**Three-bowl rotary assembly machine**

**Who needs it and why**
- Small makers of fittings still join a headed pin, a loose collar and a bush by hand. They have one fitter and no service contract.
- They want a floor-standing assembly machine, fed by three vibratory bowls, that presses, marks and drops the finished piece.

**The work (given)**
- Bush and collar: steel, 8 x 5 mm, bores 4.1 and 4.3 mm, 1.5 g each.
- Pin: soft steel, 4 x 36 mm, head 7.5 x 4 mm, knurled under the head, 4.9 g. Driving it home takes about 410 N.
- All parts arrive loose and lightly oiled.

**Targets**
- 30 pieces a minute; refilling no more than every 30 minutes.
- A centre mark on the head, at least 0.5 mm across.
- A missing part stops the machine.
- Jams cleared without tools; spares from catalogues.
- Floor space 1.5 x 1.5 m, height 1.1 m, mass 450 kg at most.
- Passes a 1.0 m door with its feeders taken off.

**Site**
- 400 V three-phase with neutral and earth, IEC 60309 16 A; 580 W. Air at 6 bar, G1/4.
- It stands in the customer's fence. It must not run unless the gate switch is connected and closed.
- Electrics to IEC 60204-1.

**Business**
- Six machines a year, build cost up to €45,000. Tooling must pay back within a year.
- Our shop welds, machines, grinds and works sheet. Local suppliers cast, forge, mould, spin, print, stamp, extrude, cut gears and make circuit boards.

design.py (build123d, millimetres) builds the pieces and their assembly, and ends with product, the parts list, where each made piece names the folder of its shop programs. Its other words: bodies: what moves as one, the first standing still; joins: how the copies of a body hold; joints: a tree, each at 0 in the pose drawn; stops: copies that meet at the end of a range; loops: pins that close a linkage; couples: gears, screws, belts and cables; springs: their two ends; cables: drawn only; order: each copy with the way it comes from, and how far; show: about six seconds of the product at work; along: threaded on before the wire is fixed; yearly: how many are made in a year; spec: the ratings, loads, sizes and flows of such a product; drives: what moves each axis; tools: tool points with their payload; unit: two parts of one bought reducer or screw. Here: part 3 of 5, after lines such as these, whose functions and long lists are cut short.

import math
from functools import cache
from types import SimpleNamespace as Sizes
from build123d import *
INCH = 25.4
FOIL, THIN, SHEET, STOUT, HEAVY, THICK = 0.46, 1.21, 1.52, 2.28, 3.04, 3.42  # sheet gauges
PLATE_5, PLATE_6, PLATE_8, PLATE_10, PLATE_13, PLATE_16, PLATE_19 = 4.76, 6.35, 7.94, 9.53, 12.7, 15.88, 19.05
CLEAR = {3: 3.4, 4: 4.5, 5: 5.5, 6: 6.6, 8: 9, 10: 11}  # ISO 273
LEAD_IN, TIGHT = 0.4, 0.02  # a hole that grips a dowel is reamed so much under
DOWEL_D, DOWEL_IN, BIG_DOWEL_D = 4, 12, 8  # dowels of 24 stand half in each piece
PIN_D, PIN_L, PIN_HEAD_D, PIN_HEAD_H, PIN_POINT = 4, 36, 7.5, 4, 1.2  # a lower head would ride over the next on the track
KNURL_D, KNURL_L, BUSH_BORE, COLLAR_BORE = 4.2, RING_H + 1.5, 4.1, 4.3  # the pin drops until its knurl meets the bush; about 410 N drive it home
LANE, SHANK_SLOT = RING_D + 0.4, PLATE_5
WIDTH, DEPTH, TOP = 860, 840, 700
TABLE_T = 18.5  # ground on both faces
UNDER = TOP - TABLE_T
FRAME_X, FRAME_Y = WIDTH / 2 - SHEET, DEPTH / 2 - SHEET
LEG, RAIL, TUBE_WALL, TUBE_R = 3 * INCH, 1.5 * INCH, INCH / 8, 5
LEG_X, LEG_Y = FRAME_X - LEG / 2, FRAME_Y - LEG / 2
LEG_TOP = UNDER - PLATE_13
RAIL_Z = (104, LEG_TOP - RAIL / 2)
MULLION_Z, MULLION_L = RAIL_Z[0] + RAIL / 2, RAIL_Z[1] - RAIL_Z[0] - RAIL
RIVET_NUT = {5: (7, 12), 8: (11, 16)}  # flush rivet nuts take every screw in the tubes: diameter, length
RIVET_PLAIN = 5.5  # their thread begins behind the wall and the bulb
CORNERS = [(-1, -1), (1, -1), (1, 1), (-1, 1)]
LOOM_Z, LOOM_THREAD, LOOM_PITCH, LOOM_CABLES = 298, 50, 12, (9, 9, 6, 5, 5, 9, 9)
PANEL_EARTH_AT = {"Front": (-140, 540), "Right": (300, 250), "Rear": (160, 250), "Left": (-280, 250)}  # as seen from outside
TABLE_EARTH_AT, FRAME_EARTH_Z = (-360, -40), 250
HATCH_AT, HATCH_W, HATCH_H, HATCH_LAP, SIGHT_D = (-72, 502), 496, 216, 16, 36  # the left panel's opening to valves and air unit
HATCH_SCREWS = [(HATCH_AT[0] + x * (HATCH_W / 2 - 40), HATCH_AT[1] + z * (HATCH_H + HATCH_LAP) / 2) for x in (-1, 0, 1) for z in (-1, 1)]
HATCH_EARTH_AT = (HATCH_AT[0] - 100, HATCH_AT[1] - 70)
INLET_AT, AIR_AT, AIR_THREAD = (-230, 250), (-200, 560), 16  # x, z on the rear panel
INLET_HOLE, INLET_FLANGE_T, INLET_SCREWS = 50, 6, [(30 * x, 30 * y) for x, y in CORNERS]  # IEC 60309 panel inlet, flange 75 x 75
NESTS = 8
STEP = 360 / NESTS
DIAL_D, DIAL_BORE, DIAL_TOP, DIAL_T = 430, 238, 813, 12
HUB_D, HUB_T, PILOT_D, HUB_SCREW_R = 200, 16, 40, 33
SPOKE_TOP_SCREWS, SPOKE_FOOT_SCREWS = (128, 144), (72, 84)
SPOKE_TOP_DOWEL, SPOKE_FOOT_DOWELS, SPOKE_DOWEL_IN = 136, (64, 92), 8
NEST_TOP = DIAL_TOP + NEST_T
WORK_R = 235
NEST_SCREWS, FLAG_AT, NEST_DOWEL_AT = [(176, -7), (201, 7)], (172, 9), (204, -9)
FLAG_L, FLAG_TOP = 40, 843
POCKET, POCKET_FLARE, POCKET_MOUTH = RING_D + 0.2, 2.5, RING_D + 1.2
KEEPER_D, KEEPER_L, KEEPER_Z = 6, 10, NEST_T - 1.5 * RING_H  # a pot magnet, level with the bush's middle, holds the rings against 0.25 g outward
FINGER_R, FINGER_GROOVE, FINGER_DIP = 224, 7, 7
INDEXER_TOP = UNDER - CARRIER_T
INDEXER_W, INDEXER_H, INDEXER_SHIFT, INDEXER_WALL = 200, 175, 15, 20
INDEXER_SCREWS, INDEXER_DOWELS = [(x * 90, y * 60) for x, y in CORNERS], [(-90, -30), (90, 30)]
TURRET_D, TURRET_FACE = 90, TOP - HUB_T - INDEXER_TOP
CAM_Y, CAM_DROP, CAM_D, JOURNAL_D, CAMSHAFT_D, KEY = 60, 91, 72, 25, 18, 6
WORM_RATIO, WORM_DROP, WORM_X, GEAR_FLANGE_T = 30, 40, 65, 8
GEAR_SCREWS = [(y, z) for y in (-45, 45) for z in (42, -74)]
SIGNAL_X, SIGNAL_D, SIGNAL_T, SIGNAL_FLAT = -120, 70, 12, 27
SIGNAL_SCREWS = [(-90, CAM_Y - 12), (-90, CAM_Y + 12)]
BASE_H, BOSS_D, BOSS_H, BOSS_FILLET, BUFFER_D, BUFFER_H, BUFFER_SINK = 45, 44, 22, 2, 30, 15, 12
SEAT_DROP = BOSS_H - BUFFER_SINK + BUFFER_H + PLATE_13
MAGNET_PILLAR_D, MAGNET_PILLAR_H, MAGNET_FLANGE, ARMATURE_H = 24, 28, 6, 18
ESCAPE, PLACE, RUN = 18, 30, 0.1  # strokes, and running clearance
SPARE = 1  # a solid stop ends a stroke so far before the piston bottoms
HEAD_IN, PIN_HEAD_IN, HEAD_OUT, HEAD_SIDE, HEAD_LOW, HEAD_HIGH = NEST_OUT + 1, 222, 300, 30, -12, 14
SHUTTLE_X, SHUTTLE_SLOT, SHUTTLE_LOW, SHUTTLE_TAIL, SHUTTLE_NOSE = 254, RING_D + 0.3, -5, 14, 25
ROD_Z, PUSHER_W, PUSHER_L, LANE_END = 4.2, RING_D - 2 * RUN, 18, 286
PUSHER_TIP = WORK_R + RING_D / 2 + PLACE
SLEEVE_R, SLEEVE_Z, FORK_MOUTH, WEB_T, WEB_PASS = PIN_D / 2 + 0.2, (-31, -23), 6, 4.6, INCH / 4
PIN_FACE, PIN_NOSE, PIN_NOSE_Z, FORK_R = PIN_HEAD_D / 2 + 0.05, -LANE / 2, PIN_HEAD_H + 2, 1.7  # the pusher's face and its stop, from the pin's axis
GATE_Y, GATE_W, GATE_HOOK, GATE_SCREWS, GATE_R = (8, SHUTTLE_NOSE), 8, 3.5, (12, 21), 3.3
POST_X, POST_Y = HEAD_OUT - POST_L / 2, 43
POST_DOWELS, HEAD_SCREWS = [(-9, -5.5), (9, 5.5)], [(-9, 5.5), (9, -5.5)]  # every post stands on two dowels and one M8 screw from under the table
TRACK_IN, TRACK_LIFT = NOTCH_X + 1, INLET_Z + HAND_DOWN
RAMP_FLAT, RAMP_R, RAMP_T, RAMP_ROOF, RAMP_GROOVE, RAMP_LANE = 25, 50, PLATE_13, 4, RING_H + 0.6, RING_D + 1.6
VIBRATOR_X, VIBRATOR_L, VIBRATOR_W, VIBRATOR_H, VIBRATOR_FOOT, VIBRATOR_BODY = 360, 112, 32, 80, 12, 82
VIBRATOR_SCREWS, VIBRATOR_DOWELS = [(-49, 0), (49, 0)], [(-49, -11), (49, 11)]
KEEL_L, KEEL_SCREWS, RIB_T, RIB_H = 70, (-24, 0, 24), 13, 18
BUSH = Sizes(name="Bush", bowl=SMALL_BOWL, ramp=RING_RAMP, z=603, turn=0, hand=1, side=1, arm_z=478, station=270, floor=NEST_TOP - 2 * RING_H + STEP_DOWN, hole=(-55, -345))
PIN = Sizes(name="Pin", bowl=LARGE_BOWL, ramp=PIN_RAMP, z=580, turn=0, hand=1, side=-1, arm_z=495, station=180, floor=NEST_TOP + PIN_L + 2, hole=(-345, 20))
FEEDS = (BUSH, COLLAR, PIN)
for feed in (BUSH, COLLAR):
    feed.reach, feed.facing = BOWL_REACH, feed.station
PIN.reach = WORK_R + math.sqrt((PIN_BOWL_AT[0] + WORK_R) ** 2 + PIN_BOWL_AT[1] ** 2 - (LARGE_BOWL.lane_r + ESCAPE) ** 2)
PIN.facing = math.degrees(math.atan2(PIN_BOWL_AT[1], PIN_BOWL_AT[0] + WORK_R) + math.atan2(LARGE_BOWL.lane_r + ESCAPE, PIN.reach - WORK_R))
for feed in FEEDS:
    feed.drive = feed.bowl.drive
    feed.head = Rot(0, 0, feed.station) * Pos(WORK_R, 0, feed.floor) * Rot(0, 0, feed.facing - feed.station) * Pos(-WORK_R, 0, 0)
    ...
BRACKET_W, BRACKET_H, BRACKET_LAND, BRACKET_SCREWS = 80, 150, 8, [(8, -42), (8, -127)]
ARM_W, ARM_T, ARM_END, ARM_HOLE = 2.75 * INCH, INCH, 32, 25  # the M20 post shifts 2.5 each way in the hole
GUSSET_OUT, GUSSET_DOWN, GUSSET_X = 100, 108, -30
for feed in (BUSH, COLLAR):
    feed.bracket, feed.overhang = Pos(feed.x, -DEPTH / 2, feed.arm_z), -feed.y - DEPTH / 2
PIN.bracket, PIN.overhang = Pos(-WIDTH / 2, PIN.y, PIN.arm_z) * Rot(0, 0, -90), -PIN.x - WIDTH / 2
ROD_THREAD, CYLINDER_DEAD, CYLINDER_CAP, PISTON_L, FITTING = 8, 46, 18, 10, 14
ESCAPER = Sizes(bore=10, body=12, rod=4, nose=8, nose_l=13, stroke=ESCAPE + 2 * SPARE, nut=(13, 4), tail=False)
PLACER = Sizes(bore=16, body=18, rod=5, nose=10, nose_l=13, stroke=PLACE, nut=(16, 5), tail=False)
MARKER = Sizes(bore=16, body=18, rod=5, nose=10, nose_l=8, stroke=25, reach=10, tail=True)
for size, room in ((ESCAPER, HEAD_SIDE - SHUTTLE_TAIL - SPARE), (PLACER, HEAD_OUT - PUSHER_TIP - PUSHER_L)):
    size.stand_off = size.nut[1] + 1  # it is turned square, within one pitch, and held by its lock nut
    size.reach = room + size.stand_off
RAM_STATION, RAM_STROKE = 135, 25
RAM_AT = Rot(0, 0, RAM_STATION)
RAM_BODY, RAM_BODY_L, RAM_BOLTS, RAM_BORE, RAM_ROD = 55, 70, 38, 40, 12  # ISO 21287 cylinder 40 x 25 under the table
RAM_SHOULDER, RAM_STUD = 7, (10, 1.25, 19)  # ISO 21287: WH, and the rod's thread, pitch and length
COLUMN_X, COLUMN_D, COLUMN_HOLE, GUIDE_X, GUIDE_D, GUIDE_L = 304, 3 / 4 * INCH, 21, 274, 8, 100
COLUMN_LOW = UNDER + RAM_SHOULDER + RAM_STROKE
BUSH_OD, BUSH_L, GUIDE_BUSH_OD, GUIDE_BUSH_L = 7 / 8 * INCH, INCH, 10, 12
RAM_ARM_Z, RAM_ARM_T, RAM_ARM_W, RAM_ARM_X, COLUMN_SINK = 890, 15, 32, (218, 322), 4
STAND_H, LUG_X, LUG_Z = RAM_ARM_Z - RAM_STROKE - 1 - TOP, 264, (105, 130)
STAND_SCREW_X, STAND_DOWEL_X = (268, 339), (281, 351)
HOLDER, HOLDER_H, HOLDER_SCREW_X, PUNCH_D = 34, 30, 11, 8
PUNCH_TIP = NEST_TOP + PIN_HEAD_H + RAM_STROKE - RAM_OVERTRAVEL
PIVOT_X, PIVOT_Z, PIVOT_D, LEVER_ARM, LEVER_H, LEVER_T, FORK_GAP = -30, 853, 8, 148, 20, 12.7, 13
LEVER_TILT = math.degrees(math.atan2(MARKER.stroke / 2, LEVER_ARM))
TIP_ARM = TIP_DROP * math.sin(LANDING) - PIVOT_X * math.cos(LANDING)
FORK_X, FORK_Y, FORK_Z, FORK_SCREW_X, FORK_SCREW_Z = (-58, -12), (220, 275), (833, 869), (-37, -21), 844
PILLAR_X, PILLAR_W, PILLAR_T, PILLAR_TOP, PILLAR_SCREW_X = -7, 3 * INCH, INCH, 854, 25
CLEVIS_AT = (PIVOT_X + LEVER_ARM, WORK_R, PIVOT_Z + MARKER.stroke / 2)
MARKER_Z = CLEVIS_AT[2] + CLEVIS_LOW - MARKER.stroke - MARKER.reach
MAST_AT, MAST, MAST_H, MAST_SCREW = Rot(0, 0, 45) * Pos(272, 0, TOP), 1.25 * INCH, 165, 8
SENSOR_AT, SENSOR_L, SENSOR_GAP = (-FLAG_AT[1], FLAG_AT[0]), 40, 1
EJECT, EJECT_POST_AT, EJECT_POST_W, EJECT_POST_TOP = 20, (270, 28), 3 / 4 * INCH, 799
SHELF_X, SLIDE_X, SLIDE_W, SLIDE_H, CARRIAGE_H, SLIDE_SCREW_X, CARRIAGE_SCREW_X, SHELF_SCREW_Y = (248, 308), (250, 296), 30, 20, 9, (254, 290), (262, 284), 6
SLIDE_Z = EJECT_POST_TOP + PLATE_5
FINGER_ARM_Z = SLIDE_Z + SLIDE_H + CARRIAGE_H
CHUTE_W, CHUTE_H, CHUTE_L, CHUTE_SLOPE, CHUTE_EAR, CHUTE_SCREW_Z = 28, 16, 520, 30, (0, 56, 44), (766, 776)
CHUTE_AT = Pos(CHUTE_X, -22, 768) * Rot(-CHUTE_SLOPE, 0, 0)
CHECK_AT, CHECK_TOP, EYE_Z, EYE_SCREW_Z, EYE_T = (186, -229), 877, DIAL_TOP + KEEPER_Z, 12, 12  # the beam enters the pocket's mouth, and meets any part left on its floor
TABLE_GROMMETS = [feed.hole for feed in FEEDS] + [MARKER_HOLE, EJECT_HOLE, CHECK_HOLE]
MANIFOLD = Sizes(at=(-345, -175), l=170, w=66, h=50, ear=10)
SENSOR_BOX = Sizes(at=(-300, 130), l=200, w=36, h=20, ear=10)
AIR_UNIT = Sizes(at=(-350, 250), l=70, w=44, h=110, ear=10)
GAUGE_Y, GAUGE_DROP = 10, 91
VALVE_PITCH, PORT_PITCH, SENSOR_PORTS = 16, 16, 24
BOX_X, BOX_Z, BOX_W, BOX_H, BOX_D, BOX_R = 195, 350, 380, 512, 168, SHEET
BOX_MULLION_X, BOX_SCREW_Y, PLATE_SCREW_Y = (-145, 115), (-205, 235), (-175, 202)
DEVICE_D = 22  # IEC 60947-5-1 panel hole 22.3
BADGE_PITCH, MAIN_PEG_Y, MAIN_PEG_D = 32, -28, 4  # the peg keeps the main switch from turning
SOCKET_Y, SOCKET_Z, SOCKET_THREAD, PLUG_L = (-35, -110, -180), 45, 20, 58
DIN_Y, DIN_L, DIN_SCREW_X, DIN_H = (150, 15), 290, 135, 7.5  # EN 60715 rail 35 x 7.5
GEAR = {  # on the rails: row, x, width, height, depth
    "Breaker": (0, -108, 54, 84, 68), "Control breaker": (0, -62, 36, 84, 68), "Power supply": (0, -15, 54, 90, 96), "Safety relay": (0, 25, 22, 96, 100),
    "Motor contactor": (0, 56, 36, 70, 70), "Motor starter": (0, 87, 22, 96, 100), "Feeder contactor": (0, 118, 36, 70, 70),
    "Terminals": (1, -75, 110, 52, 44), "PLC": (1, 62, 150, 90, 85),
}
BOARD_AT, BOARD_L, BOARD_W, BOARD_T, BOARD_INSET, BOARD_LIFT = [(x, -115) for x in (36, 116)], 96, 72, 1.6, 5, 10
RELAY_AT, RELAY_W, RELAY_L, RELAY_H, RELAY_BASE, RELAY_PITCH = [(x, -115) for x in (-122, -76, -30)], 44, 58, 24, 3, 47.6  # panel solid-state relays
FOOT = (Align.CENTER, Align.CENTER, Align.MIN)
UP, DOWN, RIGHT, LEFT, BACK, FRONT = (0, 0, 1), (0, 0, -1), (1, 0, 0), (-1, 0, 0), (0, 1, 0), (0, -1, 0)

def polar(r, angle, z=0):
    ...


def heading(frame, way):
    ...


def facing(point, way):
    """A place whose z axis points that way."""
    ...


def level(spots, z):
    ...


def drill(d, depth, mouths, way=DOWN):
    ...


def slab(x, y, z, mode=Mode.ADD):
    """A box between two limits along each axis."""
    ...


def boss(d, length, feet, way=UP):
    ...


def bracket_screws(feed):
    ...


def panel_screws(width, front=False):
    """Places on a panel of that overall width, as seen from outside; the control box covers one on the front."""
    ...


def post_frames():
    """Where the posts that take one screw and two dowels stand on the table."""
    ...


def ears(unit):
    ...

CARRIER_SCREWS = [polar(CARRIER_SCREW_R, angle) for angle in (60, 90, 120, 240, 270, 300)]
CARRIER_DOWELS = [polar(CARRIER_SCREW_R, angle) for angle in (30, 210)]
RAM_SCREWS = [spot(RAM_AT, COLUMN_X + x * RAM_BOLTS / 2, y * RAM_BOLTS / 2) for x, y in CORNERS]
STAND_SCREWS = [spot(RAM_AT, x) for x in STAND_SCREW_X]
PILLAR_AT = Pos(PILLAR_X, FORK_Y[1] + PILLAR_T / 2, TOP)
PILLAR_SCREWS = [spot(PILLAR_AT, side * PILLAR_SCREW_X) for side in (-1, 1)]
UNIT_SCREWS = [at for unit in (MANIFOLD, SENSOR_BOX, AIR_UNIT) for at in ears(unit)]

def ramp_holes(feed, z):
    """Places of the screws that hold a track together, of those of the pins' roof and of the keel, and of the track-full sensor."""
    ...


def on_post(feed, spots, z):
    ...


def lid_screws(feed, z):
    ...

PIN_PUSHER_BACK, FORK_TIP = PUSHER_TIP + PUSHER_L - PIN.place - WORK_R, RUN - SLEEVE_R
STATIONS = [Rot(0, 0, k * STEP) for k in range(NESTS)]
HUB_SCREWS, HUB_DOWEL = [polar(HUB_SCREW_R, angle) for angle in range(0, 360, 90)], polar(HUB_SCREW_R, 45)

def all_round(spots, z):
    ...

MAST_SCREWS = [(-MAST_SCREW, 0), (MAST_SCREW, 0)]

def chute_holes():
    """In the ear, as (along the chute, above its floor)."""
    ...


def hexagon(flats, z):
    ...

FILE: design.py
@cache
def lock_nut(d, flats, high, crown_d, crown_top):
    with BuildPart() as part:
        add(hexagon(flats, (0, high)))
        boss(crown_d, crown_top, [(0, 0, 0)])
        drill(d, crown_top, [(0, 0, crown_top)])
    return part.part


@cache
def ring(bore, d, high):
    with BuildPart() as part:
        Cylinder(d / 2, high, align=FOOT)
        drill(bore, high, [(0, 0, high)])
    return part.part


@cache
def rod(d, length, align=FOOT):
    with BuildPart() as part:
        Cylinder(d / 2, length, align=align)
        chamfer(part.edges().filter_by(GeomType.CIRCLE), d / 10)
    return part.part


def rivet_nut(d):
    with BuildPart() as part:
        add(ring(d, *RIVET_NUT[d]))
        drill(d + 0.3, RIVET_PLAIN, [(0, 0, 0)], UP)
    return part.part


def turned(*steps, bore=0):
    """A round bought part from (diameter, from, to) along z."""
    with BuildPart() as part:
        for d, low, high in steps:
            boss(d, high - low, [(0, 0, low)])
        if bore:
            drill(bore, 200, [(0, 0, 100)])
    return part.part


LUG_T = 0.8


def make_gland():
    with BuildPart() as gland:
        add(hexagon(19, (0, 3.5)))
        boss(16, 15, [(0, 0, -8)])
        boss(21.2, 19.5, [(0, 0, 5.5)])
        fillet(gland.edges().sort_by(Axis.Z)[-1], 3)
        drill(10.5, 33, [(0, 0, 25)])
    return gland.part


def make_loom_gland():
    """Its insert grips each of the seven cables; the body lies inside the cabinet."""
    with BuildPart() as gland:
        add(hexagon(54, (0, 6)))
        boss(LOOM_THREAD, 9, [(0, 0, 0)], DOWN)
        boss(56, 26, [(0, 0, 8)])
        boss(LOOM_THREAD, 2, [(0, 0, 6)])
        for k, d in enumerate(LOOM_CABLES):
            drill(d + 0.2, 43, [loom_way(k) + Vector(0, 0, 34)])
    return gland.part


def loom_way(k):
    return polar(LOOM_PITCH * (k > 0), 60 * k)


# ---- Bought units ----
def magnet(size):
    with BuildPart() as part:
        slab((-size.bolt_x - 9, size.bolt_x + 9), (-size.coil_d / 3, size.coil_d / 3), (0, MAGNET_FLANGE))
        boss(size.coil_d, size.magnet_h - 10, [(0, 0, 0)])
        for y in (-0.32, 0, 0.32):
            slab((-12, 12), (size.coil_d * (y - 0.09), size.coil_d * (y + 0.09)), (0, size.magnet_h))
        drill(CLEAR[8], MAGNET_FLANGE, [(x, 0, 0) for x in (-size.bolt_x, size.bolt_x)], UP)
    return part.part


def armature(size):
    with BuildPart() as part:
        slab((-13, 13), (-size.coil_d / 2, size.coil_d / 2), (-ARMATURE_H, 0))
        slab((-10, 10), (-size.bolt_x - 8, size.bolt_x + 8), (-8, 0))
        drill(CLEAR[6], 8, [(0, y, 0) for y in (-size.bolt_x, size.bolt_x)])
    return part.part


def cylinder_ports(size):
    """The two throttle fittings' mouths and the lead of the two reed switches, all toward +x."""
    length = CYLINDER_DEAD + size.stroke
    return [(size.body / 2 + FITTING, 0, -CYLINDER_CAP / 2), (size.body / 2 + FITTING, 0, CYLINDER_CAP / 2 - length), (size.body / 2 + 5, 0, -length / 2)]


def cylinder(size):
    length, half = CYLINDER_DEAD + size.stroke, (-size.body / 2, size.body / 2)
    with BuildPart() as part:
        slab(half, half, (-CYLINDER_CAP, 0))
        slab(half, half, (-length, CYLINDER_CAP - length))
        fillet(part.edges().filter_by(Axis.Z), 1.5)
        boss(size.bore + 1.4, length, [(0, 0, -length)])
        boss(size.nose, size.nose_l, [(0, 0, 0)] + [(0, 0, -length - size.nose_l)] * size.tail)
        boss(8, FITTING + 1, cylinder_ports(size)[:2], LEFT)
        for middle in (-length / 2 - size.stroke / 2, -length / 2 + size.stroke / 2):
            slab((size.bore / 2, size.body / 2 + 4), (-3, 3), (middle - 4.5, middle + 4.5))
        slab((size.body / 2 + 2, size.body / 2 + 5), (-1.5, 1.5), (-length / 2 - size.stroke / 2, -length / 2 + size.stroke / 2))
        drill(size.bore, length - 2 * CYLINDER_CAP, [(0, 0, -CYLINDER_CAP)])
        drill(size.rod + 0.06, CYLINDER_CAP + size.nose_l, [(0, 0, size.nose_l)])
    return part.part


def piston(size):
    """Drawn in."""
    low = -CYLINDER_CAP - size.stroke - PISTON_L
    return turned((size.bore - 0.06, low, low + PISTON_L), (size.rod, low, size.reach + ROD_THREAD))


RAM_PORTS = [(x, -RAM_BODY / 2 - 7, -RAM_BODY_L) for x in (-10, 10, 0)]
RAM_REACH = COLUMN_LOW - UNDER


def make_ram_cylinder():
    half = (-RAM_BODY / 2, RAM_BODY / 2)
    with BuildPart() as part:
        slab(half, half, (-RAM_BODY_L, 0))
        fillet(part.edges().filter_by(Axis.Z), 4)
        slab((-16, 16), (half[0] - 12, half[0]), (-RAM_BODY_L, -8))
        drill(RAM_BORE, RAM_STROKE + PISTON_L, [(0, 0, -10)])
        drill(RAM_ROD + 0.06, 10, [(0, 0, 0)])
        drill(CLEAR[5], RAM_BODY_L, [(x * RAM_BOLTS / 2, y * RAM_BOLTS / 2, 0) for x, y in CORNERS])
    return part.part


def make_ram_piston():
    return turned((RAM_BORE - 0.06, -10 - PISTON_L, -10), (RAM_ROD, -10, RAM_REACH), (RAM_STUD[0], RAM_REACH, RAM_REACH + RAM_STUD[2]))


RIB_TAPS = [(x, -RIB_T / 2, RIB_H / 2) for x in KEEL_SCREWS]


def make_vibrator_base():
    """Foot, counter-mass, magnet and controller; the slanted leaves inside are not drawn."""
    side, top = (-VIBRATOR_W / 2, VIBRATOR_W / 2), VIBRATOR_H - 13
    with BuildPart() as base:
        slab((-VIBRATOR_L / 2, VIBRATOR_L / 2), side, (0, VIBRATOR_FOOT))
        slab((-VIBRATOR_BODY / 2, VIBRATOR_BODY / 2), side, (0, top))
        slab((-31, 31), (-10.03, 10.03), (top - 21, top), Mode.SUBTRACT)
        drill(CLEAR[6], VIBRATOR_FOOT, level(VIBRATOR_SCREWS, VIBRATOR_FOOT))
        drill(DOWEL_D, VIBRATOR_FOOT, level(VIBRATOR_DOWELS, VIBRATOR_FOOT))
    return base.part


def make_vibrator_top():
    with BuildPart() as top:
        slab((-VIBRATOR_BODY / 2, VIBRATOR_BODY / 2), (-VIBRATOR_W / 2, VIBRATOR_W / 2), (-12, 0))
        slab((-30, 30), (-10, 10), (-33, 0))
        slab((-KEEL_L / 2, KEEL_L / 2), (-RIB_T / 2, RIB_T / 2), (0, RIB_H))
        drill(5, RIB_T, RIB_TAPS, BACK)
    return top.part


SLIDE_PORTS = [(SLIDE_X[0] + x, SLIDE_W / 2 + 10, 7) for x in (10, 36, 23)]


def make_ejector_slide():
    with BuildPart() as part:
        slab(SLIDE_X, (-SLIDE_W / 2, SLIDE_W / 2), (0, SLIDE_H))
        boss(8, 11, SLIDE_PORTS, FRONT)
        for width, z in ((8.06, (15, SLIDE_H)), (16.06, (10.97, 15.03))):
            slab((SLIDE_X[0] + 3, SLIDE_X[1] - 3), (-width / 2, width / 2), z, Mode.SUBTRACT)
        drill(4, 9, [(x, 0, 0) for x in SLIDE_SCREW_X], UP)
    return part.part


def make_ejector_carriage():
    with BuildPart() as part:
        slab(SLIDE_X, (-SLIDE_W / 2, SLIDE_W / 2), (SLIDE_H + 0.1, SLIDE_H + CARRIAGE_H))
        for width, z in ((8, (15, SLIDE_H + 1)), (16, (11, 15))):
            slab((SLIDE_X[0] + 3, SLIDE_X[1] - 3 - EJECT), (-width / 2, width / 2), z)
        drill(4, 8, [(x, 0, SLIDE_H + CARRIAGE_H) for x in CARRIAGE_SCREW_X])
    return part.part


INDEXER_Y = (INDEXER_SHIFT - INDEXER_W / 2, INDEXER_SHIFT + INDEXER_W / 2)
GEAR_TAPS = [(INDEXER_W / 2, CAM_Y + y, z - CAM_DROP) for y, z in GEAR_SCREWS]
MAIN_BEARING, CAM_BEARING, CAM_BEARING_X = (130, 16), (52, 16), 80  # crossed roller 90 x 130 x 16, taper roller 30205


def make_indexer_housing():
    half, wall = INDEXER_W / 2, INDEXER_WALL
    with BuildPart() as housing:
        slab((-half, half), INDEXER_Y, (-INDEXER_H, 0))
        fillet(housing.edges().filter_by(Axis.Z), 4)
        slab((wall - half, half - wall), (INDEXER_Y[0] + 7, INDEXER_Y[1] - 7), (8 - INDEXER_H, -wall), Mode.SUBTRACT)
        drill(TURRET_D + 0.1, wall, [(0, 0, 0)])
        drill(MAIN_BEARING[0], MAIN_BEARING[1], [(0, 0, -wall)], UP)
        drill(JOURNAL_D + 0.1, INDEXER_W, [(-half, CAM_Y, -CAM_DROP)], RIGHT)
        for side in (-1, 1):
            drill(*CAM_BEARING, [(side * CAM_BEARING_X, CAM_Y, -CAM_DROP)], (side, 0, 0))
        drill(8, 17, level(INDEXER_SCREWS, 0))
        drill(BIG_DOWEL_D - TIGHT, DOWEL_IN + 1, level(INDEXER_DOWELS, 0))
        drill(6, 14, GEAR_TAPS, LEFT)
        drill(6, 14, level(SIGNAL_SCREWS, -INDEXER_H), UP)
    return housing.part


def make_indexer_turret():
    """The output shaft, and its wheel of sixteen needle followers."""
    wheel = -INDEXER_WALL - 0.05
    with BuildPart() as turret:
        boss(PILOT_D - 0.02, HUB_T - 4, [(0, 0, TURRET_FACE)])
        boss(TURRET_D, TURRET_FACE - wheel, [(0, 0, wheel)])
        boss(104, 4, [(0, 0, wheel)], DOWN)
        boss(150, 16, [(0, 0, wheel - 4)], DOWN)
        boss(16, CAM_DROP - CAM_D / 2 - 0.2 + wheel - 20, [polar(CAM_Y, k * STEP / 2, wheel - 20) for k in range(2 * NESTS)], DOWN)
        drill(8, 18, level(HUB_SCREWS, TURRET_FACE))
        drill(6 - TIGHT, 10, level([HUB_DOWEL], TURRET_FACE))
    return turret.part


def make_indexer_camshaft():
    """Along z; the barrel cam's rib is not drawn."""
    shoulder, gear = CAM_BEARING_X - 0.05, INDEXER_W / 2 + WORM_X
    with BuildPart() as shaft:
        add(turned((CAM_D, -45, 45), (32, -shoulder, shoulder), (JOURNAL_D, -INDEXER_W / 2, INDEXER_W / 2), (CAMSHAFT_D - 0.02, SIGNAL_X - 10, gear + 30)))
        slab((0, CAMSHAFT_D / 2 + 2.5), (-KEY / 2, KEY / 2), (gear - 25, gear + 25))
    return shaft.part


def make_gear_case():
    """x along the camshaft from the indexer's face, the worm along y."""
    with BuildPart() as case:
        slab((0, GEAR_FLANGE_T), (-54, 54), (-82, 51))
        boss(56, WORM_X, [(0, 0, 0)], RIGHT)
        boss(92, 70, [(WORM_X - 35, 0, 0)], RIGHT)
        boss(50, 120, [(WORM_X, -70, -WORM_DROP)], BACK)
        boss(90, 8, [(WORM_X, -70, -WORM_DROP)], BACK)
        drill(CAMSHAFT_D + 8, WORM_X, [(0, 0, 0)], RIGHT)
        drill(32.06, 68, [(WORM_X - 33, 0, 0)], RIGHT)
        drill(68, 26.1, [(WORM_X - 13.05, 0, 0)], RIGHT)
        drill(17.06, 110, [(WORM_X, -70, -WORM_DROP)], BACK)
        drill(CLEAR[6], GEAR_FLANGE_T, [(0, y, z) for y, z in GEAR_SCREWS], RIGHT)
    return case.part


def make_worm_wheel():
    with BuildPart() as wheel:
        add(turned((62, -13, 13), (32, -32.9, 33), bore=CAMSHAFT_D))
        slab((0, CAMSHAFT_D / 2 + 2.8), (-KEY / 2 - 0.01, KEY / 2 + 0.01), (-40, 40), Mode.SUBTRACT)
    return wheel.part


def make_motor_stator():
    """Along z from the IEC 63 B14 face: frame, brake and fan cowl."""
    with BuildPart() as stator:
        add(turned((90, 0, 12), (104, 12, 140), (118, 140, 235)))
        with PolarLocations(0, 16):
            slab((50, 59), (-1.5, 1.5), (16, 136))
        slab((45, 95), (-36, 36), (44, 116))
        drill(17.06, 228, [(0, 0, 0)], UP)
        drill(60.6, 72, [(0, 0, 40)], UP)
        drill(80, 8, [(0, 0, 160)], UP)
        drill(108, 24, [(0, 0, 202)], UP)
    return stator.part


def make_motor_rotor():
    """Worm, squirrel cage, brake disc and fan on one shaft."""
    return turned((17, -109.9, 226), (60, 41, 111), (76, 160.1, 167.9), (100, 208, 220))


def valve_ports(k):
    return [Vector(MANIFOLD.at[0] + x, MANIFOLD.at[1] + (k - 4) * VALVE_PITCH, UNDER - MANIFOLD.h - 10) for x in (-12, 12)]


def sensor_port(k):
    return Vector(SENSOR_BOX.at[0] + (k % 2 - 0.5) * PORT_PITCH, SENSOR_BOX.at[1] + (k // 2 - SENSOR_PORTS / 4 + 0.5) * PORT_PITCH, UNDER - SENSOR_BOX.h - 12)


def hung(unit, base):
    slab((-unit.w / 2, unit.w / 2), (-unit.l / 2, unit.l / 2), (-base, 0))
    slab((-10, 10), (-unit.l / 2 - unit.ear - 2, unit.l / 2 + unit.ear + 2), (-5, 0))
    drill(CLEAR[5], 5, [(0, y - unit.at[1], 0) for _, y in ears(unit)])


def make_valve_manifold():
    middle = Vector(*MANIFOLD.at, UNDER)
    with BuildPart() as manifold:
        hung(MANIFOLD, 24)
        for k in range(9):
            y = (k - 4) * VALVE_PITCH
            slab((-MANIFOLD.w / 2, MANIFOLD.w / 2), (y - 7.5, y + 7.5), (-MANIFOLD.h, 0))
            boss(9, 10, [port - middle for port in valve_ports(k)])
    return manifold.part


def make_sensor_box():
    with BuildPart() as box:
        hung(SENSOR_BOX, SENSOR_BOX.h)
        boss(10, 12, [sensor_port(k) - Vector(*SENSOR_BOX.at, UNDER) for k in range(SENSOR_PORTS)])
    return box.part


def make_air_unit():
    with BuildPart() as unit:
        hung(AIR_UNIT, AIR_UNIT.h)
        boss(36, 85, [(0, 14, -AIR_UNIT.h)], DOWN)
        slab((-11, 11), (-33, -9), (-AIR_UNIT.h - 30, -AIR_UNIT.h))
        boss(36, 16, [(-AIR_UNIT.w / 2, GAUGE_Y, -GAUGE_DROP)], LEFT)
    return unit.part


def make_toggle_switch():
    with BuildPart() as switch:
        slab((-4, 4), (-6.5, 6.5), (-13, 0))
        boss(6, 9, [(0, 0, 0)])
        boss(2.6, 12, [(0, 0, 8)], (0, 0.12, 1))
    return switch.part


def make_knob(d=40):
    with BuildPart() as knob:
        add(turned((d, 0, 4), (0.7 * d, 4, 16)))
        fillet(knob.edges().sort_by(Axis.Z)[-1], 3)
        slab((-2, 2), (-d / 2 + 1, d / 2 - 1), (4, 18))
        drill(5.985, 11, [(0, 0, 0)], UP)  # pushed on the knurled shaft
    return knob.part


def device(width, height, high, *cap, thread=DEVICE_D):
    """A panel device's head: bezel, threaded barrel, and a cap (width, height, top) on it."""
    with BuildPart() as head:
        with BuildSketch():
            Circle(width / 2) if height is None else RectangleRounded(width, height, 3)
        extrude(amount=high)
        boss(thread, 16, [(0, 0, 0)], DOWN)
        for w, h, top in cap:
            with BuildSketch():
                Circle(w / 2) if h is None else RectangleRounded(w, h, 2)
            extrude(amount=top)
    return head.part


def make_main_switch_handle():
    plain = device(64, 64, 6, (34, None, 14), (10, 46, 26))
    with BuildPart() as handle:
        add(plain)
        boss(MAIN_PEG_D, 4, [(0, MAIN_PEG_Y, 0)], DOWN)
        boss(6, 1.5, [(24 * x, 24 * y, 6) for x, y in CORNERS])
        for x, y in CORNERS:
            slab((24 * x - 3, 24 * x + 3), (24 * y - 0.5, 24 * y + 0.5), (6.7, 7.5), Mode.SUBTRACT)
        slab((-1, 1), (8, 23), (25.4, 26), Mode.SUBTRACT)
    return handle.part


def make_selector_switch():
    plain = device(38, None, 6, (28, None, 12), (8, 36, 24))
    with BuildPart() as selector:
        add(plain)
        slab((-1, 1), (2, 18), (23.4, 24), Mode.SUBTRACT)
    return selector.part


def contact_block(width, height, depth):
    with BuildPart() as block:
        slab((-width / 2, width / 2), (-height / 2, height / 2), (0, depth))
        drill(DEVICE_D, 17, [(0, 0, 0)], UP)
    return block.part


def make_solid_state_relay():
    with BuildPart() as relay:
        Box(RELAY_W, RELAY_L, RELAY_H, align=FOOT)
        for side in (-1, 1):
            slab((-5, 5), (side * (RELAY_PITCH / 2 - 5), side * RELAY_L / 2), (RELAY_BASE, RELAY_H), Mode.SUBTRACT)
            drill(CLEAR[4], RELAY_BASE, [(0, side * RELAY_PITCH / 2, RELAY_BASE)])
    return relay.part


def make_mains_inlet():
    plain = device(75, 75, INLET_FLANGE_T, (63, None, 60), thread=INLET_HOLE - 2)
    with BuildPart() as inlet:
        add(plain)
        drill(CLEAR[4], INLET_FLANGE_T, level(INLET_SCREWS, INLET_FLANGE_T))
    return inlet.part


def make_door_screw():
    """Slotted, so that the box opens with a tool only."""
    with BuildPart() as screw:
        add(turned((4, -6, 0), (6, 0, 6), (13, 6, 12)))
        slab((-7, 7), (-0.8, 0.8), (10, 12), Mode.SUBTRACT)
    return screw.part


def make_work_pin():
    with BuildPart() as pin:
        add(turned((PIN_HEAD_D, -PIN_HEAD_H, 0), (KNURL_D, 0, KNURL_L), (PIN_D, KNURL_L, PIN_L)))
        chamfer(pin.edges().sort_by(Axis.Z)[-1], PIN_POINT)
    return pin.part


def make_plug():
    with BuildPart() as plug:
        add(turned((30, 0, 16)))
        with Locations((0, 0, 16)):
            Cone(13, 6, PLUG_L - 16, align=FOOT)
        drill(24, 11, [(0, 0, 0)], UP)
    return plug.part


def make_din_rail():
    with BuildPart() as part:
        slab((-DIN_L / 2, DIN_L / 2), (-13.5, 13.5), (0, DIN_H))
        slab((-DIN_L / 2, DIN_L / 2), (-17.5, 17.5), (DIN_H - 1, DIN_H))
        slab((-DIN_L, DIN_L), (-12.5, 12.5), (1, DIN_H), Mode.SUBTRACT)
        drill(CLEAR[4], 1, [(x, 0, 1) for x in (-DIN_SCREW_X, DIN_SCREW_X)])
    return part.part


def rail_gear(name):
    """Switchgear that clips on a rail; z = 0 lies on the rail's lips."""
    _, _, width, height, depth = GEAR[name]
    x = (-width / 2, width / 2)
    with BuildPart() as part:
        slab(x, (-height / 2, height / 2), (0, depth - 12))
        slab(x, (-22, 22), (0, depth))
        for side in (-1, 1):
            slab(x, (side * 17.5, side * 19), (-2.5, 0))
            slab(x, (side * 17, side * 19), (-2.5, -1))
            slab(x, (side * 19, side * 21), (0, 14), Mode.SUBTRACT)
            slab(x, (side * 16.5, side * 17.5), (0, 14), Mode.SUBTRACT)
            drill(3, 3, [(k * 9 - (width // 9 - 1) * 4.5, side * (height / 2 - 4), depth - 12) for k in range(width // 9)])
    return part.part


def make_board_pillar():
    with BuildPart() as pillar:
        add(hexagon(5.5, (0, BOARD_LIFT)))
        boss(3, 6, [(0, 0, 0)], DOWN)
        drill(3, 7, [(0, 0, BOARD_LIFT)])
    return pillar.part


def make_light_sensor():
    with BuildPart() as sensor:
        slab((-16, 16), (-11, 11), (0, EYE_T))
        boss(8, 1, [(0, 11, EYE_T / 2)], BACK)
        drill(CLEAR[3], EYE_T, [(x, 0, EYE_T) for x in (-EYE_SCREW_Z, EYE_SCREW_Z)])
    return sensor.part


def make_earth_lug():
    with BuildPart() as lug:
        add(ring(4.3, 8, LUG_T))
        slab((-2, 2), (3, 12), (0, LUG_T))
    return lug.part


# ---- The order of assembly: each call of put() gives copies their places, their body and their step ----
PLACES, BODIES, JOINS, SPRINGS = {}, {"frame": []}, [], []


def copies(piece, places, body=None):
    first = len(PLACES.setdefault(piece, []))
    PLACES[piece] += places
    names = [f"{piece}-{first + k + 1}" for k in range(len(places))]
    if body:
        BODIES.setdefault(body, []).extend(names)
    return names

def last(piece, back=0):
    return f"{piece}-{len(PLACES[piece]) - back}"


def rounded(vector):
    return [round(v, 4) + 0 for v in vector]


def put(piece, places, travel, way=UP, body=None, **joined):
    """The copies come in along `way` of their own coordinates; those that come the same way share a step."""
    places = places if isinstance(places, list) else [places]
    steps = {}
    for name, place in zip(copies(piece, places, body), places):
        steps.setdefault(tuple(rounded(heading(place, way))), []).append(name)
        JOINS.extend([name, other, kind] for kind, others in joined.items() for other in ([others] if isinstance(others, str) else others))
    return [{"put": names, "from": list(source), "travel": travel} for source, names in steps.items()]


def unit(parts, source, travel):
    """The parts (piece, place, body) of one bought unit go in together."""
    return [{"put": [copies(piece, [place], body)[0] for piece, place, body in parts], "from": rounded(source), "travel": travel}]


def group(name, steps, source, travel):
    return [{"group": name, "steps": steps}, {"put": [f"@{name}"], "from": rounded(source), "travel": travel}]


def on(frame, spots, way=UP):
    return [frame * facing(at, way) for at in spots]


def frame_of(origin, x, z):
    return Plane(Vector(origin), x_dir=x, z_dir=z).location


HERE = Location()
FACES = [(Rot(0, 0, 90 * k) * Pos(0, -(DEPTH, WIDTH)[k % 2] / 2, 0), (WIDTH, DEPTH)[k % 2]) for k in range(4)]  # front, right, rear, left


def cabinet_frame():
    legs = [Pos(x * LEG_X, y * LEG_Y, PLATE_10) * Rot(0, 0, 90 * k) for k, (x, y) in enumerate(CORNERS)]
    names = ["Bracket leg-1", "Leg-1", "Leg-2", "Leg-3"]
    inside = lambda k, x, z: FACES[k][0] * Pos(x, SHEET + RAIL / 2, z)
    steps = put("Bracket leg", legs[0], 20)
    for k, (_, width) in enumerate(FACES):
        start = SHEET + LEG - width / 2
        steps += put(("Long rail", "Side rail")[k % 2], [inside(k, start, z) * Rot(0, 90, 0) for z in RAIL_Z], 60, FRONT, weld=[names[k], names[(k + 1) % 4]])
        if k < 3:
            steps += put("Leg", legs[k + 1], 60, FRONT)
    steps += put("Box mullion", [inside(0, BOX_X + x, MULLION_Z) for x in BOX_MULLION_X], 60, FRONT, weld=["Long rail-1", "Long rail-2"])
    steps += put("Feeder mullion", inside(3, -bracket_screws(PIN)[0].Y, MULLION_Z), 60, FRONT, weld=["Side rail-3", "Side rail-4"])
    steps += put("Cross rail", [inside(0, LEG / 2 - LEG_X, at.Z) * Rot(0, 90, 0) for at in bracket_screws(BUSH)], 60, FRONT, weld=[names[0], "Box mullion-1"])
    for name, place in zip(names, legs):
        steps += put("Foot pad", place * Pos(0, 0, -PLATE_10), 80, LEFT, weld=name) + put("Leg cap", place * Pos(0, 0, LEG_TOP - PLATE_10), 20, weld=name)
    seats = [(8, feed.bracket * Pos(x, 0, z), tube) for feed, tubes in zip(FEEDS, (("Cross rail-1", "Cross rail-2"), names[:1] * 2, ("Feeder mullion-1",) * 2)) for (x, z), tube in zip(BRACKET_SCREWS, tubes)]
    for d, heights in ((8, BOX_SCREW_Y), (5, PLATE_SCREW_Y)):
        seats += [(d, Pos(BOX_X + x, -DEPTH / 2, BOX_Z + y), f"Box mullion-{k + 1}") for k, x in enumerate(BOX_MULLION_X) for y in heights]
    for k, (face, width) in enumerate(FACES):
        host = lambda x, z: f"{('Long', 'Side')[k % 2]} rail-{k // 2 * 2 + RAIL_Z.index(z) + 1}" if z in RAIL_Z else names[(k + (x > 0)) % 4]
        seats += [(5, face * Pos(x, 0, z), host(x, z)) for x, z in panel_screws(width, k == 0)]
    for d, place, tube in seats:
        steps += put(f"Rivet nut M{d}", on(place, [(0, SHEET, 0)], BACK), 18, DOWN, crimp=tube)
    steps += put("Table", Pos(0, 0, UNDER), 30)
    return steps + put("Table screw", [Pos(x * LEG_X, y * LEG_Y, TOP) for x, y in CORNERS], 35) + put("Table grommet", [Pos(*at, TOP) for at in TABLE_GROMMETS], 25, press="Table-1")


def table_dowels(frame, spots):
    return put("Post dowel", on(frame, level(spots, -DOWEL_IN)), 25, press="Table-1")


def fix_post(name, steps):
    """Two dowels in the table, the post over them, a screw from below."""
    frame = post_frames()[name]
    return table_dowels(frame, POST_DOWELS) + steps + put("Post screw", behind(frame, TABLE_T), 37)


def behind(place, thickness):
    return place * facing((0, 0, -thickness), DOWN)


INDEXER_AT = Pos(0, 0, INDEXER_TOP)
CAM_AT = frame_of((0, CAM_Y, INDEXER_TOP - CAM_DROP), DOWN, RIGHT)
GEAR_AT = Pos(INDEXER_W / 2, CAM_Y, INDEXER_TOP - CAM_DROP)
MOTOR_AT = GEAR_AT * frame_of((WORM_X, -70, -WORM_DROP), RIGHT, FRONT)
SIGNAL_SENSOR = facing((SIGNAL_X, CAM_Y, INDEXER_TOP - CAM_DROP - SIGNAL_D / 2 - SENSOR_GAP), DOWN)


def sensor_nuts(at, z, thickness):
    return put("Sensor nut", [facing((*at, z), DOWN), facing((*at, z + thickness), UP)], 50)


def dial_drive():
    under = INDEXER_TOP - INDEXER_H - PLATE_6
    steps = unit([("Indexer housing", INDEXER_AT, None), ("Indexer turret", INDEXER_AT, "dial"), ("Indexer camshaft", CAM_AT, "camshaft"),
                  ("Turret bearing", INDEXER_AT * Pos(0, 0, -INDEXER_WALL), None),
                  *[("Cam bearing", CAM_AT * Pos(0, 0, z), None) for z in (CAM_BEARING_X, -CAM_BEARING_X - CAM_BEARING[1])]], UP, 10)
    steps += unit([("Gear case", GEAR_AT, None), ("Worm wheel", CAM_AT * Pos(0, 0, INDEXER_W / 2 + WORM_X), "camshaft"), ("Motor stator", MOTOR_AT, None), ("Motor rotor", MOTOR_AT, "rotor")], RIGHT, 110)
    steps += put("Gear screw", on(GEAR_AT, [(GEAR_FLANGE_T, y, z) for y, z in GEAR_SCREWS], RIGHT), 22)
    cam = CAM_AT * Pos(0, 0, SIGNAL_X)
    steps += put("Signal cam", cam * Pos(0, 0, -SIGNAL_T / 2), 20, DOWN, "camshaft") + put("Cam set screw", on(cam, [(CAMSHAFT_D / 2 - 0.01 + 16, 0, 0)], RIGHT), 20, body="camshaft")
    bracket = put("Signal bracket", Pos(0, 0, under), 10, DOWN) + put("Dwell sensor", SIGNAL_SENSOR, 65) + sensor_nuts((SIGNAL_X, CAM_Y), under, PLATE_6)
    steps += group("dwell sensor", bracket, DOWN, 60) + put("Signal screw", on(HERE, level(SIGNAL_SCREWS, under), DOWN), 18)
    steps += put("Carrier dowel", on(INDEXER_AT, level(INDEXER_DOWELS, -DOWEL_IN)), 15, press="Indexer housing-1")
    steps += put("Carrier plate", INDEXER_AT, 40) + put("Indexer screw", on(HERE, level(INDEXER_SCREWS, UNDER)), 32)
    dowels = put("Carrier dowel", on(HERE, level(CARRIER_DOWELS, UNDER - DOWEL_IN)), 15, DOWN, press="Table-1")
    return dowels + group("dial drive", steps, DOWN, 60) + put("Carrier screw", on(HERE, level(CARRIER_SCREWS, INDEXER_TOP), DOWN), 27)


def dial():
    low, hub = DIAL_TOP - DIAL_T, TOP - HUB_T
    steps = put("Hub", Pos(0, 0, hub), 10, body="dial")
    steps += put("Spoke dowel", on(HERE, all_round([(r, 0) for r in SPOKE_FOOT_DOWELS], TOP - SPOKE_DOWEL_IN)), 10, body="dial", press="Hub-1")
    for station in STATIONS:
        steps += put("Spoke", station * Pos(0, 0, TOP) * Rot(90, 0, 0), 12, BACK, "dial")
        steps += put("Spoke dowel", station * Pos(SPOKE_TOP_DOWEL, 0, low - SPOKE_DOWEL_IN - 2), 12, body="dial", press=last("Spoke"))
    steps += put("Spoke screw", on(HERE, all_round([(r, 0) for r in SPOKE_FOOT_SCREWS], hub + 5.5), DOWN), 28, body="dial")
    steps += put("Dial ring", Pos(0, 0, low), 10, body="dial") + put("Ring screw", on(HERE, all_round([(r, 0) for r in SPOKE_TOP_SCREWS], DIAL_TOP)), 24, body="dial")
    steps += put("Nest dowel", on(HERE, all_round([NEST_DOWEL_AT], DIAL_TOP - 10)), 22, body="dial", press="Dial ring-1")
    steps += put("Flag pin", on(HERE, all_round([FLAG_AT], FLAG_TOP - FLAG_L)), 22, body="dial", press="Dial ring-1")
    steps += put("Nest", [station * Pos(0, 0, DIAL_TOP) for station in STATIONS], 35, body="dial") + put("Dial screw", on(HERE, all_round(NEST_SCREWS, NEST_TOP - 5.5)), 24, body="dial")
    for k, station in enumerate(STATIONS):
        steps += put("Nest magnet", on(station, [(WORK_R, POCKET / 2 + 0.2, DIAL_TOP + KEEPER_Z)], BACK), 12, body="dial", glue=f"Nest-{k + 1}")
    dowel = put("Nest dowel", on(HERE, level([HUB_DOWEL], hub - 9)), 22, body="dial", press="Indexer turret-1")
    return dowel + group("dial", steps, UP, 130) + put("Hub screw", on(HERE, level(HUB_SCREWS, TOP)), 32, body="dial")


RAM_CYLINDER = RAM_AT * Pos(COLUMN_X, 0, UNDER)


def ram():
    at = lambda x, z: RAM_AT * Pos(x, 0, z)
    stand = put("Ram stand", at(0, TOP) * Rot(90, 0, 0), 10, BACK)
    stand += put("Column bush", at(COLUMN_X, TOP + STAND_H - BUSH_L), 30, press="Ram stand-1") + put("Column bush", at(COLUMN_X, TOP + 14), 42, DOWN, press="Ram stand-1")
    stand += put("Guide bush", at(GUIDE_X, TOP + LUG_Z[1] - GUIDE_BUSH_L), 15, press="Ram stand-1")
    steps = table_dowels(at(0, TOP), [(x, 0) for x in STAND_DOWEL_X]) + group("ram stand", stand, UP, 15) + put("Post screw", on(HERE, level(STAND_SCREWS, UNDER), DOWN), 37)
    head = put("Ram arm", at(0, RAM_ARM_Z), 10, body="ram") + put("Column", at(COLUMN_X, COLUMN_LOW), 10, DOWN, "ram") + put("Column screw", at(COLUMN_X, RAM_ARM_Z + RAM_ARM_T), 27, body="ram")
    head += put("Guide rod", at(GUIDE_X, RAM_ARM_Z + RAM_ARM_T - GUIDE_L), 20, DOWN, "ram", press="Ram arm-1") + put("Punch holder", at(WORK_R, RAM_ARM_Z - HOLDER_H), 10, DOWN, "ram")
    head += put("Spoke screw", [at(WORK_R + x, RAM_ARM_Z + RAM_ARM_T - 5.5) for x in (-HOLDER_SCREW_X, HOLDER_SCREW_X)], 28, body="ram")
    head += put("Punch", at(WORK_R, PUNCH_TIP), 35, DOWN, "ram", press="Punch holder-1")
    steps += group("ram", head, UP, 170) + unit([("Ram cylinder", RAM_CYLINDER, None), ("Ram piston", RAM_CYLINDER, "ram")], DOWN, 55)
    return steps + put("Cylinder screw", on(HERE, level(RAM_SCREWS, UNDER - RAM_BODY_L), DOWN), 82)


LEVER_AT = Pos(PIVOT_X, WORK_R, PIVOT_Z) * Rot(0, -LEVER_TILT, 0) * Rot(90, 0, 0)
MARKER_AT = frame_of((*CLEVIS_AT[:2], MARKER_Z), BACK, UP)


def marking_lever():
    pivot, clevis = Pos(PIVOT_X, WORK_R, PIVOT_Z), Pos(*CLEVIS_AT)
    steps = table_dowels(PILLAR_AT, POST_DOWELS) + put("Lever pillar", PILLAR_AT, 15) + put("Pillar screw", on(HERE, level(PILLAR_SCREWS, UNDER), DOWN), 32)
    steps += put("Lever fork", pivot, 10) + put("Block screw", on(HERE, [(x, FORK_Y[1] + PILLAR_T, FORK_SCREW_Z) for x in FORK_SCREW_X], BACK), 37)
    drive = put("Cylinder socket", Pos(*CLEVIS_AT[:2], TOP), 10) + unit([("Lever cylinder", MARKER_AT, None), ("Lever piston", MARKER_AT * Pos(0, 0, MARKER.stroke), "lever rod")], UP, 12)
    drive += put("Clevis", clevis, 12, body="lever rod")
    steps += group("lever drive", drive, UP, 10) + put("Pillar screw", on(HERE, level([CLEVIS_AT], UNDER), DOWN), 32)
    lever = put("Lever", LEVER_AT, 10, body="lever") + put("Guide bush", LEVER_AT * Pos(0, 0, -GUIDE_BUSH_L / 2), 15, body="lever", press="Lever-1")
    lever += put("Marking tip", on(LEVER_AT, [(TIP_ARM, -LEVER_H / 2, 0)], BACK), 12, DOWN, "lever", press="Lever-1")
    steps += group("lever", lever, UP, 45) + put("Pivot pin", on(pivot, [(0, FORK_Y[0] - WORK_R, 0)], BACK), 32, DOWN, press="Lever fork-1")
    return steps + put("Clevis pin", on(clevis, [(0, -12, 0)], BACK), 26, DOWN, "lever rod", press="Clevis-1")


SLIDE_AT = Pos(0, EJECT_POST_AT[1], SLIDE_Z)
EYE_AT = frame_of((CHECK_AT[0] - INCH / 2, CHECK_AT[1], EYE_Z), UP, LEFT)
DIAL_SENSOR = Pos(*SENSOR_AT, FLAG_TOP + SENSOR_GAP)


def ejector():
    foot = post_frames()["Ejector post"]
    post = put("Ejector post", foot * Pos(0, 0, PLATE_5), 10) + put("Ejector shelf", SLIDE_AT * Pos(0, 0, -PLATE_5), 10)
    post += put("Shelf screw", on(SLIDE_AT, [(EJECT_POST_AT[0], y, 0) for y in (-SHELF_SCREW_Y, SHELF_SCREW_Y)]), 14)
    post += unit([("Ejector slide", SLIDE_AT, None), ("Ejector carriage", SLIDE_AT, "ejector")], UP, 10) + put("Slide screw", on(SLIDE_AT, [(x, 0, -PLATE_5) for x in SLIDE_SCREW_X], DOWN), 12)
    steps = put("Chute", CHUTE_AT, 420, FRONT) + fix_post("Ejector post", put("Post shoe", foot, 20) + group("ejector", post, UP, 15))
    return steps + put("Cover screw", on(CHUTE_AT, [(CHUTE_W / 2 - THIN, y, z) for y, z in chute_holes()], LEFT), 10)


def sensors_and_finger():
    finger = put("Finger arm", Pos(0, 0, FINGER_ARM_Z), 10, body="ejector") + put("Finger", Pos(FINGER_R, 0, NEST_TOP - FINGER_DIP), 22, DOWN, "ejector", press="Finger arm-1")
    steps = group("finger", finger, UP, 15) + put("Slide screw", on(HERE, [(x, EJECT_POST_AT[1], FINGER_ARM_Z + PLATE_5) for x in CARRIAGE_SCREW_X]), 12, body="ejector")
    top = TOP + MAST_H + PLATE_10
    arm = put("Sensor arm", Pos(0, 0, TOP + MAST_H), 10) + put("Dial sensor", DIAL_SENSOR, 35) + sensor_nuts(SENSOR_AT, TOP + MAST_H, PLATE_10)
    steps += fix_post("Mast", put("Mast", MAST_AT, 15)) + group("sensor arm", arm, UP, 10)
    return steps + put("Spoke screw", on(MAST_AT, level(MAST_SCREWS, top - TOP)), 22)


def check_post():
    foot = post_frames()["Check post"]
    steps = fix_post("Check post", put("Post shoe", foot, 20) + put("Check post", foot * Pos(0, 0, PLATE_5), 15))
    return steps + put("Light sensor", EYE_AT, 10) + put("Eye screw", on(EYE_AT, [(x, 0, EYE_T) for x in (-EYE_SCREW_Z, EYE_SCREW_Z)]), 22)


def head_cylinders(feed):
    """The escapement's and the pusher's; their fittings point away from track and vibrator, and for the pins upward."""
    escaper = frame_of((SHUTTLE_X, -feed.side * (HEAD_SIDE + ESCAPER.stand_off), ROD_Z), UP if feed is PIN else DOWN, (0, feed.side, 0))
    return feed.head * escaper, feed.head * frame_of((HEAD_OUT + PLACER.stand_off, 0, ROD_Z), UP if feed is PIN else (0, -feed.side, 0), LEFT)


def track_frame(feed):
    """On a track's far face; its z points to the pusher."""
    return feed.head * frame_of((0, feed.side * feed.ramp.face, TRACK_LIFT), RIGHT, (0, -feed.side, 0))


def track_sensor(feed):
    wall = PLATE_5 + HEAVY if feed is PIN else RAMP_T - RAMP_LANE
    return track_frame(feed) * facing(ramp_holes(feed, wall - 0.3).eye[0], DOWN)


def nest_sensor(feed):
    return feed.head * Pos(WORK_R, 0, HEAD_HIGH)


def feed_track(feed):
    """The keel stands on the vibrator's ledge; the choice of shim sets the track's height."""
    name, body, back, foot = feed.name, f"{feed.name.lower()} track", track_frame(feed), feed.vibrator * Pos(0, 0, FOIL)
    steps = table_dowels(feed.vibrator, VIBRATOR_DOWELS) + put("Vibrator shim", feed.vibrator, 15)
    steps += unit([("Vibrator base", foot, None), ("Vibrator top", foot * Pos(0, 0, VIBRATOR_H), body)], UP, 15) + put("Gear screw", on(foot, level(VIBRATOR_SCREWS, VIBRATOR_FOOT)), 22)
    far = ramp_holes(feed, 0)
    if feed is PIN:
        track, z = [], 0
        for piece, thickness in (("keel", PLATE_5), ("back", HEAVY), ("spacer", SHANK_SLOT), ("front", HEAVY)):
            track += put(f"Pin track {piece}", back * Pos(0, 0, z), 10, body=body)
            z += thickness
        track += put("Rail screw", on(back, level(far.screws, z)), 18, body=body)
        track += put("Pin track roof", back * Pos(0, 0, PLATE_5), 10, body=body) + put("Track screw", on(back, far.roof, DOWN), 14, body=body)
    else:
        track = put(f"{name} track", back, 10, body=body) + put(f"{name} track cover", back * Pos(0, 0, RAMP_T), 10, body=body)
        track += put("Track screw", on(back, level(far.screws, RAMP_T + THIN)), 14, body=body)
    track += put("Track sensor", track_sensor(feed), 10, body=body) + put("Track sensor nut", on(back, far.eye, DOWN), 24, body=body)
    return steps + group(f"{name} track", track, UP, 60) + put("Unit screw" if feed is PIN else "Tongue screw", on(back, far.keel, DOWN), 27, body=body)


def feed_station(feed):
    """Shuttle and pusher are screwed on their piston rods with threadlocker, as are the ram's column and the lever's clevis."""
    name, gate, pusher = feed.name, f"{feed.name.lower()} shuttle", f"{feed.name.lower()} pusher"
    steps = fix_post(f"{name} post", put(f"{name} post", post_frames()[f"{name} post"], 15)) + feed_track(feed)
    steps += put("Post dowel", on(feed.head, on_post(feed, POST_DOWELS, HEAD_LOW - FOIL - DOWEL_IN)), 15, press=f"{name} post-1")
    steps += put("Head shim", feed.head * Pos(POST_X, feed.side * POST_Y, HEAD_LOW - FOIL), 15)
    head, shuttle = put(f"{name} head", feed.head, 10), feed.head * frame_of((SHUTTLE_X, feed.side * ESCAPE, 0), (0, feed.side, 0), (feed.side, 0, 0))
    if feed is PIN:
        ahead = WORK_R + feed.place + (FORK_TIP + PIN_FACE) / 2 - SHUTTLE_X
        head += [{"put": copies("Pin pusher", [feed.head * Pos(WORK_R + feed.place, 0, 0) * Rot(90, 0, 0)], pusher), "path": [rounded(heading(feed.head, (-ahead, 0, 0))), [0, 0, 48]]}]
        head += put("Pin shuttle", shuttle, 48, BACK, gate) + put("Pin gate", feed.head * Pos(WORK_R, feed.side * ESCAPE, SLEEVE_Z[0]), 10, DOWN, gate)
        head += put("Gate screw", on(shuttle, [(x, sum(SLEEVE_Z) / 2, -WEB_T / 2) for x in GATE_SCREWS], DOWN), 14, body=gate)
    else:
        head += [{"put": copies("Pusher", on(feed.head, [(PUSHER_TIP + PUSHER_L, 0, ROD_Z)], LEFT), pusher), "path": [rounded(heading(feed.head, (-10, 0, 0))), [0, 0, 20]]}]
        head += put("Ring shuttle", shuttle, 25, BACK, gate)
    for kind, size, frame, out, body in zip(("Escapement", "Placing"), (ESCAPER, PLACER), head_cylinders(feed), (ESCAPE + SPARE, 0), (gate, pusher)):
        drive = unit([(f"{kind} cylinder", frame, None), (f"{kind} piston", frame * Pos(0, 0, out), body)], UP, 10)
        drive += put(f"{kind} nut", frame * Pos(0, 0, size.stand_off - size.nut[1]), 50)
        head += group(f"{name} {kind.lower()}", drive, heading(frame, DOWN), 48)
    steps += group(f"{name} head", head, UP, 60) + put("Head screw", on(feed.head, on_post(feed, HEAD_SCREWS, HEAD_HIGH - 5.5)), 38)
    top = HEAD_HIGH + PLATE_5
    lid = put("Head lid", feed.head * (Pos(0, 0, HEAD_HIGH) if feed.side > 0 else Pos(0, 0, top) * Rot(180, 0, 0)), 10)
    lid += put("Nest sensor", nest_sensor(feed), 8) + put("Sensor nut", feed.head * Pos(WORK_R, 0, top), 38)
    return steps + group(f"{name} lid", lid, UP, 10) + put("Thumb screw", on(feed.head, lid_screws(feed, top)), 14)


def air_supply():
    steps = []
    for piece, size in (("Valve manifold", MANIFOLD), ("Sensor box", SENSOR_BOX), ("Air unit", AIR_UNIT)):
        steps += put(piece, Pos(*size.at, UNDER), 90, DOWN)
    return steps + put("Unit screw", on(HERE, level(UNIT_SCREWS, UNDER - 5), DOWN), 18) + earth_screw(TABLE_EARTH) + earth_screw(FRAME_EARTH)


def rear_fitting(at):
    return facing((at[0], DEPTH / 2, at[1]), BACK)


def earth_stud(outside, inside):
    return put("Cover screw", outside, 10) + put("Earth lug", inside, 10) + put("Lock nut M4", inside * Pos(0, 0, LUG_T), 10)


def earth_screw(place):
    return put("Earth lug", place, 10) + put("Cover screw", place * Pos(0, 0, LUG_T), 10)


def base_earth(feed):
    return feed.base * Rot(0, 0, feed.drive.bond - 90) * Pos(0, feed.drive.bond_r, BASE_H)


def on_panel(name, at, out=0):
    return FACES[PANELS.index(name)][0] * frame_of((at[0], -out, at[1]), RIGHT, FRONT)


PANELS = ("Front", "Right", "Rear", "Left")
PANEL_EARTH = {name: behind(on_panel(name, at), SHEET) for name, at in PANEL_EARTH_AT.items()}
HATCH_EARTH, TABLE_EARTH = behind(on_panel("Left", HATCH_EARTH_AT), 0), facing((*TABLE_EARTH_AT, UNDER), DOWN)
FRAME_EARTH = facing((RAIL - FRAME_X, bracket_screws(PIN)[0].Y, FRAME_EARTH_Z), RIGHT)
LOOM_AT = facing((BUSH.x, SHEET - DEPTH / 2, LOOM_Z), BACK)


def panels():
    steps = []
    for name in ("Right", "Left", "Rear", "Front"):
        face, width = FACES[PANELS.index(name)]
        sheet = put(f"{name} panel", face * Pos(0, SHEET, 0) * Rot(90, 0, 0), 30) + earth_stud(on_panel(name, PANEL_EARTH_AT[name]), PANEL_EARTH[name])
        if name == "Rear":
            inlet = rear_fitting(INLET_AT)
            sheet += put("Air inlet", rear_fitting(AIR_AT), 20) + put("Air inlet nut", behind(rear_fitting(AIR_AT), SHEET), 20) + put("Mains inlet", inlet, 20)
            sheet += put("Inlet screw", on(inlet, level(INLET_SCREWS, INLET_FLANGE_T)), 14) + put("Nut M4", on(inlet, level(INLET_SCREWS, -SHEET), DOWN), 8)
        if name == "Left":
            sheet += put("Clinch nut", [behind(on_panel(name, at), SHEET) for at in HATCH_SCREWS], 6, press="Left panel-1")
        if name == "Front":
            sheet += put("Loom gland", LOOM_AT, 12) + put("Loom gland nut", behind(LOOM_AT, SHEET), 10)
        steps += group(f"{name} panel", sheet, heading(face, FRONT), 40) + put("Panel screw", on(face, [(x, 0, z) for x, z in panel_screws(width, name == "Front")], FRONT), 14)
    door = put("Service door", on_panel("Left", HATCH_AT), 10) + earth_stud(on_panel("Left", HATCH_EARTH_AT, SHEET), HATCH_EARTH)
    return steps + group("service door", door, LEFT, 12) + put("Cover screw", [on_panel("Left", at, SHEET) for at in HATCH_SCREWS], 10)


def on_cover(feed, place, depth=0):
    angle, z = place[:2]
    return feed.base * frame_of(polar(feed.drive.cover_d / 2 - depth, angle, z), polar(1, angle + 90), polar(1, angle))


def inside_cover(feed, place, width):
    """Where a flat face of that width bears on the cover's hollow side."""
    r = feed.drive.cover_d / 2 - THIN
    return on_cover(feed, place, THIN + r - math.sqrt(r * r - width * width / 4))


def feeder_stand(feed):
    name, size, kind = feed.name, feed.drive, "Large" if feed is PIN else "Small"
    arm = put("Bracket plate", feed.bracket * Rot(90, 0, 0), 10) + put(f"{name} arm", feed.bracket * Pos(0, -PLATE_10, -ARM_T / 2) * Rot(90, 0, 0), 10, weld=last("Bracket plate"))
    arm += put("Gusset", feed.bracket * frame_of((GUSSET_X + PLATE_8, -PLATE_10, -ARM_T), FRONT, LEFT), 20, weld=[last("Bracket plate"), f"{name} arm-1"])
    steps = group(f"{name} bracket", arm, heading(feed.bracket, FRONT), 20) + put("Bracket screw", on(feed.bracket, [(x, -PLATE_10, z) for x, z in BRACKET_SCREWS], FRONT), 32)
    under, axis = feed.base * Pos(0, 0, -SEAT_DROP), Pos(feed.x, feed.y, feed.arm_z)
    post = put(f"{kind} seat", under, 10) + put("Feeder post", under, 15, DOWN, weld=last(f"{kind} seat"))
    post += put("Post nut", axis * Pos(0, 0, 3), 100, DOWN) + put("Post washer", axis, 100, DOWN)
    return steps + group(f"{name} seat", post, UP, 100) + put("Post washer", behind(axis, ARM_T), 70) + put("Post nut", behind(axis, ARM_T + 3), 70)
